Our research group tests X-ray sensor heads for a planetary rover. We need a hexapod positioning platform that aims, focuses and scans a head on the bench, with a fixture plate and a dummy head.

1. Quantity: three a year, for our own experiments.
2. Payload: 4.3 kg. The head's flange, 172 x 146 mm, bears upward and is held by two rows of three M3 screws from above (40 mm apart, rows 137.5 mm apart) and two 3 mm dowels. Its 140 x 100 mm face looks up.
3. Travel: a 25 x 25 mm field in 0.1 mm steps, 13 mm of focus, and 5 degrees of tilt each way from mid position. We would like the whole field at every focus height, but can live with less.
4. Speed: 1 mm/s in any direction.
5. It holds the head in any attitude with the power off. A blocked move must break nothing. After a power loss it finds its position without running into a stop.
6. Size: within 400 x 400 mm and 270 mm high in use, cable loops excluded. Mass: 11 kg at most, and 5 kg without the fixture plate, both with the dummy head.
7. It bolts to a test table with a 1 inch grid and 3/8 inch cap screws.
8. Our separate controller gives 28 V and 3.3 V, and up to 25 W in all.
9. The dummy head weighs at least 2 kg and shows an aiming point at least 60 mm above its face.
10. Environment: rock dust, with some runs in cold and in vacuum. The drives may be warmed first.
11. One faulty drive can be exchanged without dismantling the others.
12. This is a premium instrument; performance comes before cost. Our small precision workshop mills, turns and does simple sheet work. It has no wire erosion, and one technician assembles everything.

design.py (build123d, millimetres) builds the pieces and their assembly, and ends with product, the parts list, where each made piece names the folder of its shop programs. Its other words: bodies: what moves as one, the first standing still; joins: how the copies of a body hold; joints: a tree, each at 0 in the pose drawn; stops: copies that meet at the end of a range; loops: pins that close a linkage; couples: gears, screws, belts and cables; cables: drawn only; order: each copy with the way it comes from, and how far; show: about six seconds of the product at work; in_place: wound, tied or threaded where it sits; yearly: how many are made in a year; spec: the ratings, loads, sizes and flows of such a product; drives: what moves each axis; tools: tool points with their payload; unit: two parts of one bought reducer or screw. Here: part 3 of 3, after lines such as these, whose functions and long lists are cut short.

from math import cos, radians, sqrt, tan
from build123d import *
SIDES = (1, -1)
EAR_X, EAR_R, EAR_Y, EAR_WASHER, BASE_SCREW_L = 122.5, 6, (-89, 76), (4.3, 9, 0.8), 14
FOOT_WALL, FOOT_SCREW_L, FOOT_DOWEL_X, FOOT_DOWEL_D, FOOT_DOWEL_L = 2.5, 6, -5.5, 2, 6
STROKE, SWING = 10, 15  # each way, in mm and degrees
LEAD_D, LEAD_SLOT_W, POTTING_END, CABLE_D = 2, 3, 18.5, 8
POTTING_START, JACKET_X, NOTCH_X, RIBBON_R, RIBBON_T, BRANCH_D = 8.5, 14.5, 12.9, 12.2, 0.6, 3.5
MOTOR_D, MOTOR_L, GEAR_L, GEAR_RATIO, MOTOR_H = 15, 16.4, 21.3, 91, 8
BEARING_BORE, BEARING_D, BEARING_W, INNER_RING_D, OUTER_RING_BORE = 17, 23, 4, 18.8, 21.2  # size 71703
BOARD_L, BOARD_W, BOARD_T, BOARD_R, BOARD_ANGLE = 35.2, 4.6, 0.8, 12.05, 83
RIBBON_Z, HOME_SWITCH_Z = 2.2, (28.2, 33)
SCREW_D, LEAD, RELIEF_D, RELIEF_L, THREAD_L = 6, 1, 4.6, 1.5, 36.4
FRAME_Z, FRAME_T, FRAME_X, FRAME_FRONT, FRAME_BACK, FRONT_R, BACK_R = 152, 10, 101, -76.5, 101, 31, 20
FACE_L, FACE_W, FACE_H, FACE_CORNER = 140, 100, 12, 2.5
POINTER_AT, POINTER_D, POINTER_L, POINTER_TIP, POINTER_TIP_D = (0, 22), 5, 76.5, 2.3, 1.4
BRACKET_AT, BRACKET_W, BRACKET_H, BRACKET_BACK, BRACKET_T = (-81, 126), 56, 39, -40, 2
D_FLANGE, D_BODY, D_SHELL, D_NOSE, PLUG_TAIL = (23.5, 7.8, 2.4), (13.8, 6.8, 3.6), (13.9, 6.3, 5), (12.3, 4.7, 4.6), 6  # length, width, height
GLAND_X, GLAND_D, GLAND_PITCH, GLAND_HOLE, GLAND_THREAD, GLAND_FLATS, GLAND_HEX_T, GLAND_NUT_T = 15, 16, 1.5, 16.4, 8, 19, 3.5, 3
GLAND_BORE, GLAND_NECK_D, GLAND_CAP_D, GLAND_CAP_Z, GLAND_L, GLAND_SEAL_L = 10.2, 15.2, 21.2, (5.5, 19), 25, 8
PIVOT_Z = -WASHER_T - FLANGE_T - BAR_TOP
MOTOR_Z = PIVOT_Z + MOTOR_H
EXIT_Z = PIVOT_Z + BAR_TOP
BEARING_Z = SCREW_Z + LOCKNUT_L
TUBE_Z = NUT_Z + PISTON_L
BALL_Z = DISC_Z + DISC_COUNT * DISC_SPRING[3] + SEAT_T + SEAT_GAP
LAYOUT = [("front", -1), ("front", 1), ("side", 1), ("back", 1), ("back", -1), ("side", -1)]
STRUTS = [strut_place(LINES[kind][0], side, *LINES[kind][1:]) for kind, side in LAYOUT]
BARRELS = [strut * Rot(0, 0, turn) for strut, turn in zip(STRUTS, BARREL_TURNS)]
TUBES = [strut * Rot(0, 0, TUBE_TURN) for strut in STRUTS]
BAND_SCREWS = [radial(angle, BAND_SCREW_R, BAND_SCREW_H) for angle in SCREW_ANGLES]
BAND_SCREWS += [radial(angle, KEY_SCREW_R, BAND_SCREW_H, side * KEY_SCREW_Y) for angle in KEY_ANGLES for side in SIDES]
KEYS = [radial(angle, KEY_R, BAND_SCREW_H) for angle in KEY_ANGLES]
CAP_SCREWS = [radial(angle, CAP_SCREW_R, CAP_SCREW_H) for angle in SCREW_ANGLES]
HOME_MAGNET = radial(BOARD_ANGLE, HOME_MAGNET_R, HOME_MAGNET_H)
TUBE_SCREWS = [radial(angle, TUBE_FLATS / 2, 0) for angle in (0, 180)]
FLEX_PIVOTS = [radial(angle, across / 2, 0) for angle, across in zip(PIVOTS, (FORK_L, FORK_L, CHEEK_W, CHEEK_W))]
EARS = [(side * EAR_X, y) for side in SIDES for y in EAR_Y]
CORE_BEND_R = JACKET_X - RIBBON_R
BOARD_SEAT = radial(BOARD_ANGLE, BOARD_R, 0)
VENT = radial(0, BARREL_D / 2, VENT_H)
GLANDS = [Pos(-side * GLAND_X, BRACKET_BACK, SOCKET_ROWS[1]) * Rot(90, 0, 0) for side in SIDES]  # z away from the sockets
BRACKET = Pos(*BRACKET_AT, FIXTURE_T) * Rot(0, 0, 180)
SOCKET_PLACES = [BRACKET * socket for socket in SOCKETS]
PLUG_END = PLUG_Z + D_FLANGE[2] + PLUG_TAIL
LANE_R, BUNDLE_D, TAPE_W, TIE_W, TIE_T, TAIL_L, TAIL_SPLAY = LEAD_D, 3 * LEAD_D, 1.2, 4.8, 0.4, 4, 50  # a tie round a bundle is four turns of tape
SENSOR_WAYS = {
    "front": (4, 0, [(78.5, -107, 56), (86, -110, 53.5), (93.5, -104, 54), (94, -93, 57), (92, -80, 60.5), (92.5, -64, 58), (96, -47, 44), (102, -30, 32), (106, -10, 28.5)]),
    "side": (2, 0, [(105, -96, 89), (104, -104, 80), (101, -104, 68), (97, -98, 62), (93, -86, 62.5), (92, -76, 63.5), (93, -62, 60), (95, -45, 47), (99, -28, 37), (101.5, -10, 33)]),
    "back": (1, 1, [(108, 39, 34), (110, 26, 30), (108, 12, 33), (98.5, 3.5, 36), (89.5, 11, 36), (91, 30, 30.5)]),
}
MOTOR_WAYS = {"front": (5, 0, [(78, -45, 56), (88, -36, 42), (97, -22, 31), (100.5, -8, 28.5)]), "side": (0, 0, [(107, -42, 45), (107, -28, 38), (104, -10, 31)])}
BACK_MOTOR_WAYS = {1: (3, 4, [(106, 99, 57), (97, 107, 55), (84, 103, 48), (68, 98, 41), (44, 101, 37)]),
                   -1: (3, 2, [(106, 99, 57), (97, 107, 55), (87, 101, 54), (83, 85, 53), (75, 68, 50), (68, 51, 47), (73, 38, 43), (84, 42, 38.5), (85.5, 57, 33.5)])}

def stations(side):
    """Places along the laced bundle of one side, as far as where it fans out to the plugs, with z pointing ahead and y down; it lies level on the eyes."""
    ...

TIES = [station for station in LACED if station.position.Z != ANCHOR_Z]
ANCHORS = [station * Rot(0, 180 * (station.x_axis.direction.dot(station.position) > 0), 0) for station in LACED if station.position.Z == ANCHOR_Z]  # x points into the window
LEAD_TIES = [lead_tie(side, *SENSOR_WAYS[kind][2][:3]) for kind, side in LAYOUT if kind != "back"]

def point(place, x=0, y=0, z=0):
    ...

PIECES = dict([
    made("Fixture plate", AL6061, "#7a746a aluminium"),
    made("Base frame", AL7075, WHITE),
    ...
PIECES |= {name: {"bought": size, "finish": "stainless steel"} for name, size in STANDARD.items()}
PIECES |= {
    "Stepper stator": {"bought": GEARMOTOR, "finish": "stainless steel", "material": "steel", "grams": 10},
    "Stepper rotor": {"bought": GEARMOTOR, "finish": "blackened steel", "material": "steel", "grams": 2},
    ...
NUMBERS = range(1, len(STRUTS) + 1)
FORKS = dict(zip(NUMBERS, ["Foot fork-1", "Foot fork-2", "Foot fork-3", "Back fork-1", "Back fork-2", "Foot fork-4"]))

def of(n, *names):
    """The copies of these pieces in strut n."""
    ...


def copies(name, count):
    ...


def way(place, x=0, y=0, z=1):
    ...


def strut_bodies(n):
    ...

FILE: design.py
def strut_joins(n):
    """The gearmotor is bonded with heat-conducting epoxy, the stud with high-strength thread locker, and pivots and coupling hub with retaining compound, which heat frees."""
    bonded = [("Sensor potting", "Foot yoke"), ("Motor potting", "Foot yoke"), ("Flex pivot inner", "Joint cross"), ("Barrel key", "Barrel"), ("Guide key", "Barrel"), ("Home magnet", "Drive nut"),
              ("Encoder magnet", "Locknut"), ("Heater", "Stepper stator"), ("Gearhead case", "Motor flange"), ("Coupling hub", "Gearhead output"), ("Encoder board", "Motor mount"), ("Ball stud", "Top collar")]
    cheeks = [FORKS[n]] * 2 + of(n, "Foot yoke") * 2
    pairs = [*[(copy, *of(n, host)) for name, host in bonded for copy in of(n, name)], *zip(of(n, "Flex pivot outer"), cheeks), (*of(n, "Foot dowel"), FORKS[n])]
    return [*[(*pair, "glue") for pair in pairs], (*of(n, "Boot", "Top collar"), "snap")]


def strut_joints(n):
    strut = STRUTS[n - 1]
    return [
        {"name": f"fork pivot {n}", "type": "hinge", "on": "base", "moves": f"cross {n}", "at": point(strut, z=PIVOT_Z), "axis": way(strut, 1, 0, 0), "range": [-SWING, SWING]},
        {"name": f"yoke pivot {n}", "type": "hinge", "on": f"cross {n}", "moves": f"barrel {n}", "at": point(strut, z=PIVOT_Z), "axis": way(strut, 0, 1, 0), "range": [-SWING, SWING]},
        {"name": f"strut {n}", "type": "slide", "on": f"barrel {n}", "moves": f"rod {n}", "at": point(strut, z=TUBE_Z), "axis": way(strut), "range": [-STROKE, STROKE]},
        {"name": f"screw {n}", "type": "hinge", "on": f"barrel {n}", "moves": f"screw {n}", "at": point(strut, z=BEARING_Z + BEARING_W), "axis": way(strut)},
        {"name": f"rotor {n}", "type": "hinge", "on": f"barrel {n}", "moves": f"rotor {n}", "at": point(strut, z=MOTOR_Z + MOTOR_L / 2), "axis": way(strut)},
    ]


def put(names, place=Location(), x=0, y=0, z=1, travel=30):
    return {"put": names, "from": way(place, x, y, z), "travel": travel}


def strut_order(n):
    """The sub-assemblies of strut n, and then the strut."""
    strut, barrel = STRUTS[n - 1], BARRELS[n - 1]

    def first(*names):
        return {"put": of(n, *names)}

    def down(*names, travel=30):
        return put(of(n, *names), strut, travel=travel)

    def up(*names, travel=30):
        return put(of(n, *names), strut, z=-1, travel=travel)

    def sideways(name, spots, place=strut):
        return [put([copy], place * spot, travel=15) for copy, spot in zip(of(n, name), spots)]

    def group(name, *steps):
        return {"group": f"{name} {n}", "steps": list(steps)}

    def add(name, z=1, travel=60):
        return put([f"@{name} {n}"], strut, z=z, travel=travel)

    outer, inner, seats = of(n, "Bearing outer ring"), of(n, "Bearing inner ring"), of(n, "Ball seat")
    pivots = [put(list(halves), strut * spot, travel=15) for *halves, spot in zip(of(n, "Flex pivot outer"), of(n, "Flex pivot inner"), FLEX_PIVOTS)]
    springs = [put([spring], strut) for spring in of(n, "Disc spring")]
    return [
        group("gearmotor", first("Stepper stator", "Stepper rotor", "Gearhead case", "Gearhead output"), down("Motor flange"), up("Heater"), down("Coupling hub"), down("Coupling slider")),
        group("screw", first("Lead screw"), *[put([outer[k], inner[k]], strut, z=-1) for k in (1, 0)], up("Locknut"), up("Encoder magnet")),
        # The gearmotor goes in to its flange's shoulder; the screw is turned until the slider's lugs show in the slots of its crown.
        # Motor and board come with long leads that have no plug yet: the washer's notch passes the motor's lead, and is then turned to take the board's. The drive is tested here, on the bare ends
        group("drive", first("Motor mount"), add("screw"), down("Bearing retainer", travel=70), add("gearmotor", -1), up("Thermal washer"), *sideways("Encoder board", [BOARD_SEAT])),
        group("fork", {"put": [FORKS[n]]}, up("Foot dowel"), down("Joint cross"), *pivots[:2]),
        group("nut pair", first("Drive nut"), *sideways("Home magnet", [HOME_MAGNET]), down("Preload spring"), down("Preload nut")),
        group("keyed barrel", first("Barrel"), down("Guide key")),
        group("collar", first("Top collar"), up("Boot")),
        group("stud", first("Ball stud"), put(seats[1:], strut), down("Socket cap"), add("collar")),  # the stud's hexagon is still open for tightening the collar
        group("ball joint", first("Ball socket"), down("Shim"), *springs, put(seats[:1], strut), add("stud")),
        # The leads lie down in the yoke's open grooves as the drive goes on, and are potted there by syringe. When the strut is done they are cut to length, and get their plug
        group("strut", first("Foot yoke"), add("drive"), up("Yoke screw"), {"put": of(n, "Sensor potting", "Motor potting"), "in_place": "poured"}, add("fork", -1), *pivots[2:],
              add("nut pair"), down("Tip guide"), put(of(n, "E-clip"), strut, -1, 0, 0, 15), down("Upper tube", travel=60),
              down("Foot seal", travel=100), add("keyed barrel", travel=100), *sideways("Barrel key", KEYS), *sideways("Barrel screw", BAND_SCREWS), *sideways("Vent plug", [VENT], barrel),
              down("Shoulder cap", travel=60), *sideways("Cap screw", CAP_SCREWS), down("Guide bush", travel=45), down("Wiper", travel=45), down("Wiper retainer", travel=45), down("Retainer screw", travel=45),
              add("ball joint"), *sideways("Tube screw", TUBE_SCREWS, TUBES[n - 1])),
    ]


def lengths(x=0, y=0, z=0, tip=0, tilt=0):
    """Inverse kinematics: each strut's stroke for a shift of the platform, and a turn about the pointer's foot."""
    pivot = Pos(*POINTER_AT, FRAME_Z + FACE_H)
    pose = Pos(x, y, z) * pivot * Rot(tip, tilt, 0) * pivot.inverse()
    spans = [((pose * strut * Pos(0, 0, BALL_Z)).position - (strut * Pos(0, 0, PIVOT_Z)).position).length for strut in STRUTS]
    return {f"strut {n}": round(span - BALL_Z + PIVOT_Z, 2) for n, span in zip(NUMBERS, spans)}


def cable(d, finish, *runs):
    """A cable through runs of (body, places); at each place it heads as a circle through that place and its neighbours does."""
    bodies, points = zip(*[(body, place.position) for body, places in runs for place in places])
    stretches = [(b - a) / (b - a).length**2 for a, b in zip(points, points[1:])]
    inner = [(before + after).normalized() for before, after in zip(stretches, stretches[1:])]
    first, last = (2 * inner[end].project_to_line(stretches[end]) - inner[end] for end in (0, -1))
    headings = [first, *inner, last]
    return {"d": d, "finish": finish, "through": [[body, [round(v, 2) for v in at], [round(v, 3) for v in heading]] for body, at, heading in zip(bodies, points, headings)]}


def along(place, *points):
    return [place * Pos(*spot) for spot in points]


def on_side(side, *points):
    return [Pos(side * x, y, z) for x, y, z in points]


def harness(side, lane):
    """One of the six lanes of a side's laced bundle: lane 0 is its core."""
    return [station * Rot(0, 0, 90 + side * 72 * lane) * Pos(LANE_R * (lane > 0), 0) for station in stations(side)]


def strut_leads(n):
    (kind, side), strut, body = LAYOUT[n - 1], STRUTS[n - 1], f"barrel {n}"

    def lead(finish, inside, across, lane, first, slack):
        plug = along(SOCKET_PLACES[n - 1], *[(across, 0, PLUG_END + back) for back in (3, 1.5, 0)])
        return cable(LEAD_D, finish, (body, along(strut, *inside)), ("base", on_side(side, *slack) + harness(side, lane)[first:] + plug))

    return [cable(RIBBON_T, "white plastic", (body, [strut * place for place in RIBBON])), lead("white plastic", SENSOR_LEAD, -LEAD_D, *SENSOR_WAYS[kind]),
            lead(MOTOR_COLOURS[kind], MOTOR_LEAD, LEAD_D, *MOTOR_WAYS.get(kind, BACK_MOTOR_WAYS[side]))]

def sleeved_cable(side, way_out):
    """A braided cable through its gland, and its slack branches to the three sockets of one side."""
    sockets = [place for place, (_, hand) in zip(SOCKET_PLACES, LAYOUT) if hand == side]
    gland = BRACKET * GLANDS[SIDES.index(side)]
    branches = [cable(BRANCH_D, "black fabric", ("base", along(socket, (0, 0, -D_BODY[2]), (0, 0, -D_BODY[2] - 1)) + along(gland, (0, 0, -GLAND_THREAD - 1), (0, 0, -GLAND_THREAD)))) for socket in sockets]
    return [*branches, cable(CABLE_D, "black fabric", ("base", along(gland, *[(0, 0, z) for z in (-GLAND_THREAD, GLAND_L - 1, GLAND_L)]) + on_side(1, *way_out)))]


MOTOR_COLOURS = {"front": "#d9a05a plastic", "side": "#a3221c plastic", "back": "#a3221c plastic"}
# The board's six cores lie side by side, round the foot of the motor mount and down through the notch of the washer
RIBBON = [*[Rot(0, 0, angle) * Pos(r, 0, z) for angle, r, z in ((BOARD_ANGLE, 11.7, RIBBON_Z), *[(angle, RIBBON_R, RIBBON_Z) for angle in (65, 45, 25, 10.5)], (3, RIBBON_R, 1.55), (0, RIBBON_R, 0))],
          *[Pos(JACKET_X, 0, EXIT_Z + CORE_BEND_R) * Rot(0, -angle, 0) * Pos(-CORE_BEND_R, 0) for angle in (0, 45, 90)]]
SENSOR_LEAD = [(x, 0, EXIT_Z) for x in (JACKET_X, (JACKET_X + POTTING_END) / 2, POTTING_END)]
MOTOR_LEAD = [(-x, 0, z) for x, _, z in [(MOTOR_D / 2, 0, EXIT_Z), *SENSOR_LEAD]]
# Behind its gland each sleeved cable makes a service loop down to the bench, and comes back along the fixture's edge
WAYS_OUT = {-1: [(-101, 209, 39), (-117, 222, 30), (-138, 219, 17), (-149, 201, 6), (-146, 181, 4), (-129, 167, 4), (-100, 164, 4), (-50, 172, 4), (-8, 201, 4), (44, 235, 4), (96, 244, 4), (146, 223, 4),
                 (174, 183, 4), (183, 146, 4), (182, 111, 4), (174, 65, 4), (169, 10, 4)],
            1: [(-73, 214, 39), (-96, 234, 28), (-130, 237, 13), (-156, 217, 5), (-160, 186, 4), (-141, 161, 4), (-100, 154, 4), (-50, 161, 4), (-5, 180, 4), (38, 192, 4), (81, 192, 4), (120, 179, 4),
                (155, 155, 4), (172, 121, 4), (165.5, 70, 4), (160, 10, 4)]}
SPARE_LEAD = [(109, 100, 54), (102, 112, 38), (101, 126, 24), (110, 137, 21.5), (132, 139, 20.8), (138, 128, 20.8), (124, 113, 20.8), (110, 117, 20.8), (113, 130, 22), (128, 134, 22),
              (133, 125, 22), (121, 117, 22), (114, 124, 23), (124, 136, 23), (141, 140, 20.8)]

# The controller is a bench instrument of its own. Each sleeved cable has 36 cores of AWG 28 (1 A) and serves the three struts of one side; each strut's 12 cores end in its own plug.
# 28 V 1 A rail, through the controller's 1.25 A fuse, latching stop button and relay: six current-limited stepper drivers (0.15 A a phase, 0.21 A peak, 1.6 W a motor, 10 W in all)
#   and six heater switches (1 W each, off while the motors run). Motor lead of each strut: four cores to the stator and two to the heater.
# 3.3 V 0.2 A rail, current-limited, from the controller: the encoder boards. Sensor lead of each strut: 3.3 V, ground, clock and data of the angle sensor, the thermistor to an analogue input,
#   and the two open-drain Hall switches on one core to a digital input. Each strut has an I2C port of its own (50 kHz, with CRC), whose active pull-ups drive the 1.2 nF of a 12 m harness.
# The angle sensor is a three-axis Hall chip in the ring magnet's middle plane. It reads the radial field through its face (131 mT, range 266) and the tangential one (21 mT, range 133).
#   The controller scales the two to a circle, by offsets, gains and a table that it learns over one turn against the step count. Left over: 0.1 degree of noise and 0.4 of drift in 15 K.
#   A chip 0.3 off that plane changes the ratio by 2.4%, which is learned too.
# The thermistor is potted in the motor mount, and cuts driver and heater at 60 C. Moving without a break takes the mount 15 K and the winding 40 K over the room.
# A driver is cut too when its screw lags the step count by 0.02 mm (7.2 degrees), and the other five stop with it.
# Home is at mid stroke. Anywhere below it the piston's magnet holds a Hall switch on (24 mT at the weakest place, 7 mT to trip), and above it neither, so a strut knows its way there.
#   The upper switch lets go on a slope of 25 mT/mm, which finds the turn; the zero crossing of the radial field finds 0.2 micrometre. All six home together toward the middle, never to a stop.
# The screws lock themselves, so there are no brakes, and the motors are off during a dwell.
CABLES = [
    *[lead for n in NUMBERS for lead in strut_leads(n)],
    *[run for side, way_out in WAYS_OUT.items() for run in sleeved_cable(side, way_out)],
    cable(1.2, "white plastic", ("barrel 4", along(STRUTS[3] * Pos(0, LEAD_SLOT_W, 0.6), *MOTOR_LEAD[1:])), ("base", on_side(1, *SPARE_LEAD))),  # a test thermocouple, bonded on one yoke
]

SCAN_L, SCAN_STEP = 24, 5  # three columns, run in alternating directions
SCAN = [(column * SCAN_STEP, end * SCAN_L / 2) for column, ends in ((-1, (1, -1)), (0, (-1, 1)), (1, (1, -1))) for end in ends]

product = {
    "name": "Hexapod positioning platform (bench unit)",
    "yearly": 3,
    "pieces": PIECES,
    "bodies": {
        "base": ["Fixture plate-1", "Base frame-1"],
        **{name: members for n in NUMBERS for name, members in strut_bodies(n).items()},
        "platform": ["Top frame-1", "Centre plate-1", "Pointer-1", *copies("Frame screw", 6), *copies("Frame dowel", 2), *copies("Ballast block", 2), *copies("Trim plate", 2), *copies("Ballast screw", 4),
                     *[copy for n in NUMBERS for copy in of(n, "Ball stud", "Top collar", "Boot", "Lug screw")]],
    },
    # All screws and threaded rings are held by a removable thread locker; nuts, piston, guide key, tip guide, coupling, bearings and balls run in vacuum grease
    "joins": [*[join for n in NUMBERS for join in strut_joins(n)], *[(dowel, "Fixture plate-1", "press") for dowel in copies("Base dowel", 2)],
              *[(dowel, "Centre plate-1", "press") for dowel in copies("Frame dowel", 2)], *[(tie, "Base frame-1", "tie") for tie in copies("Anchor tie", len(ANCHORS))]],
    # Not every mix of six strokes is a pose: the controller refuses those that would turn a foot or a ball past its range
    "joints": [*[joint for n in NUMBERS for joint in strut_joints(n)],
               {"name": "ball 1", "type": "ball", "on": "rod 1", "moves": "platform", "at": point(STRUTS[0], z=BALL_Z), "axis": way(STRUTS[0]), "range": [-SWING, SWING]}],
    "loops": [{"between": [f"rod {n}", "platform"], "type": "ball", "at": point(STRUTS[n - 1], z=BALL_Z), "axis": way(STRUTS[n - 1])} for n in NUMBERS[1:]],  # as ball 1
    "stops": [{"joint": f"strut {n}", "at": at, "between": of(n, "Drive nut", stop)} for n in NUMBERS for at, stop in ((-STROKE, "Bearing retainer"), (STROKE, "Shoulder cap"))],
    "couples": [couple for n in NUMBERS for couple in (
        *[{"follows": f"screw {n}", "drive": f"strut {n}", "ratio": -360 / LEAD, "between": of(n, "Lead screw", nut)} for nut in ("Drive nut", "Preload nut")],
        {"follows": f"rotor {n}", "drive": f"screw {n}", "ratio": GEAR_RATIO, "between": of(n, "Stepper rotor", "Gearhead output"), "unit": True})],
    # At a friction of 0.18 the screw takes 0.72 mN m a newton, and nut preload, bearings and guides 77 more: 113 mN m for the rated 50 N, and 185 for the peak of 150 N.
    # At full current the gearhead gives 4 mN m x 91 x 0.75 = 273 mN m at a low speed, and 2.4 x 91 x 0.75 = 164 at full speed (2184 steps a second). A step is 0.46 micrometre.
    # Each driver has a current limit for each direction, set against a load cell, which keeps a blocked strut under the 316 N that its foot bears.
    # Running out it leaves 190 mN m (about 0.105 A at low speeds). Running in, where the nut's preload no longer brakes a blocked strut, it leaves 150 mN m (about 0.083 A).
    "drives": [{"joint": f"strut {n}", "by": of(n, "Stepper stator", "Stepper rotor"), "rated": 50, "peak": 150, "speed": 1} for n in NUMBERS],
    "tools": [{"on": "Centre plate-1", "at": [*POINTER_AT, FRAME_Z + FACE_H], "payload_kg": 4.3}],
    "cables": CABLES,
    "order": [
        *[step for n in NUMBERS for step in strut_order(n)],
        {"group": "legs", "steps": [{"put": ["Base frame-1"]}, *[step for n in NUMBERS for step in (
            put([f"@strut {n}"], STRUTS[n - 1], travel=FOOT_DOWEL_L) | {"path": [[round(FOOT_DOWEL_L * v, 4) for v in way(STRUTS[n - 1])], [0, 0, 150]]}, put(of(n, "Foot screw"), STRUTS[n - 1], z=-1, travel=45))]]},
        {"group": "platform", "steps": [{"put": ["Centre plate-1"]}, put(copies("Frame dowel", 2)), put(copies("Ballast block", 2), z=-1), put(copies("Trim plate", 2), z=-1), put(copies("Ballast screw", 4), z=-1, travel=40),
                                        put(["Top frame-1"], travel=60), put(copies("Frame screw", 6)), put(["Pointer-1"])]},
        {"put": ["Fixture plate-1"]}, put(copies("Base dowel", 2)), put(["@legs"]),
        *[put([copy]) | {"path": [[0, 0, lift], [x / 4, 0, 0]]} for name, lift in (("Base washer", 1), ("Base screw", BASE_SCREW_L)) for copy, (x, _) in zip(copies(name, len(EARS)), EARS)],
        # Each sleeved cable is led through its gland and the bracket's windows, soldered to its sockets, and gripped with slack in its branches
        {"group": "sockets", "steps": [{"put": ["Socket bracket-1"]}, put(copies("Cable gland", 2), y=1, z=0), put(copies("Gland nut", 2), y=-1, z=0, travel=8) | {"path": [[0, -8, 0], [0, 0, BRACKET_H]]},
                                       put(copies("Socket", 6), y=-1, z=0), put(copies("Jack post", 12), y=-1, z=0)]},
        put(["@sockets"], travel=60), put(copies("Bracket screw", 2), travel=60), put(copies("Plug", 6), y=-1, z=0, travel=10), put(copies("Jack screw", 12), y=-1, z=0, travel=12),
        {"put": [*copies("Lead tie", len(LEAD_TIES)), *copies("Lacing tie", len(TIES)), *copies("Anchor tie", len(ANCHORS))], "in_place": "tied"},
        # The platform is set on three gauge posts that stand in the fixture's bolt holes, so no hand holds it. One strut after another, run in by 3 mm, is swung under its lug and
        # run out until its cone is home, where it stays; it is screwed while a spanner holds its collar's flats. The posts come away last
        put(["@platform"], travel=60), *[put(of(n, "Lug screw"), STRUTS[n - 1]) for n in NUMBERS],
    ],
    "show": [{"move": lengths(z=9), "seconds": 1}, {"move": lengths(z=-4), "seconds": 0.8}, *[{"move": lengths(x, y), "seconds": 0.5} for x, y in SCAN],
             {"move": lengths(tip=5), "seconds": 0.6}, {"move": lengths(tilt=5), "seconds": 0.6}, {"move": lengths(), "seconds": 0.5}],
    "spec": {"grams": 9100, "volts": 28, "watts": 25, "hot": dict.fromkeys(copies("Heater", 6), 40) | dict.fromkeys(copies("Stepper stator", 6), 45)},
}
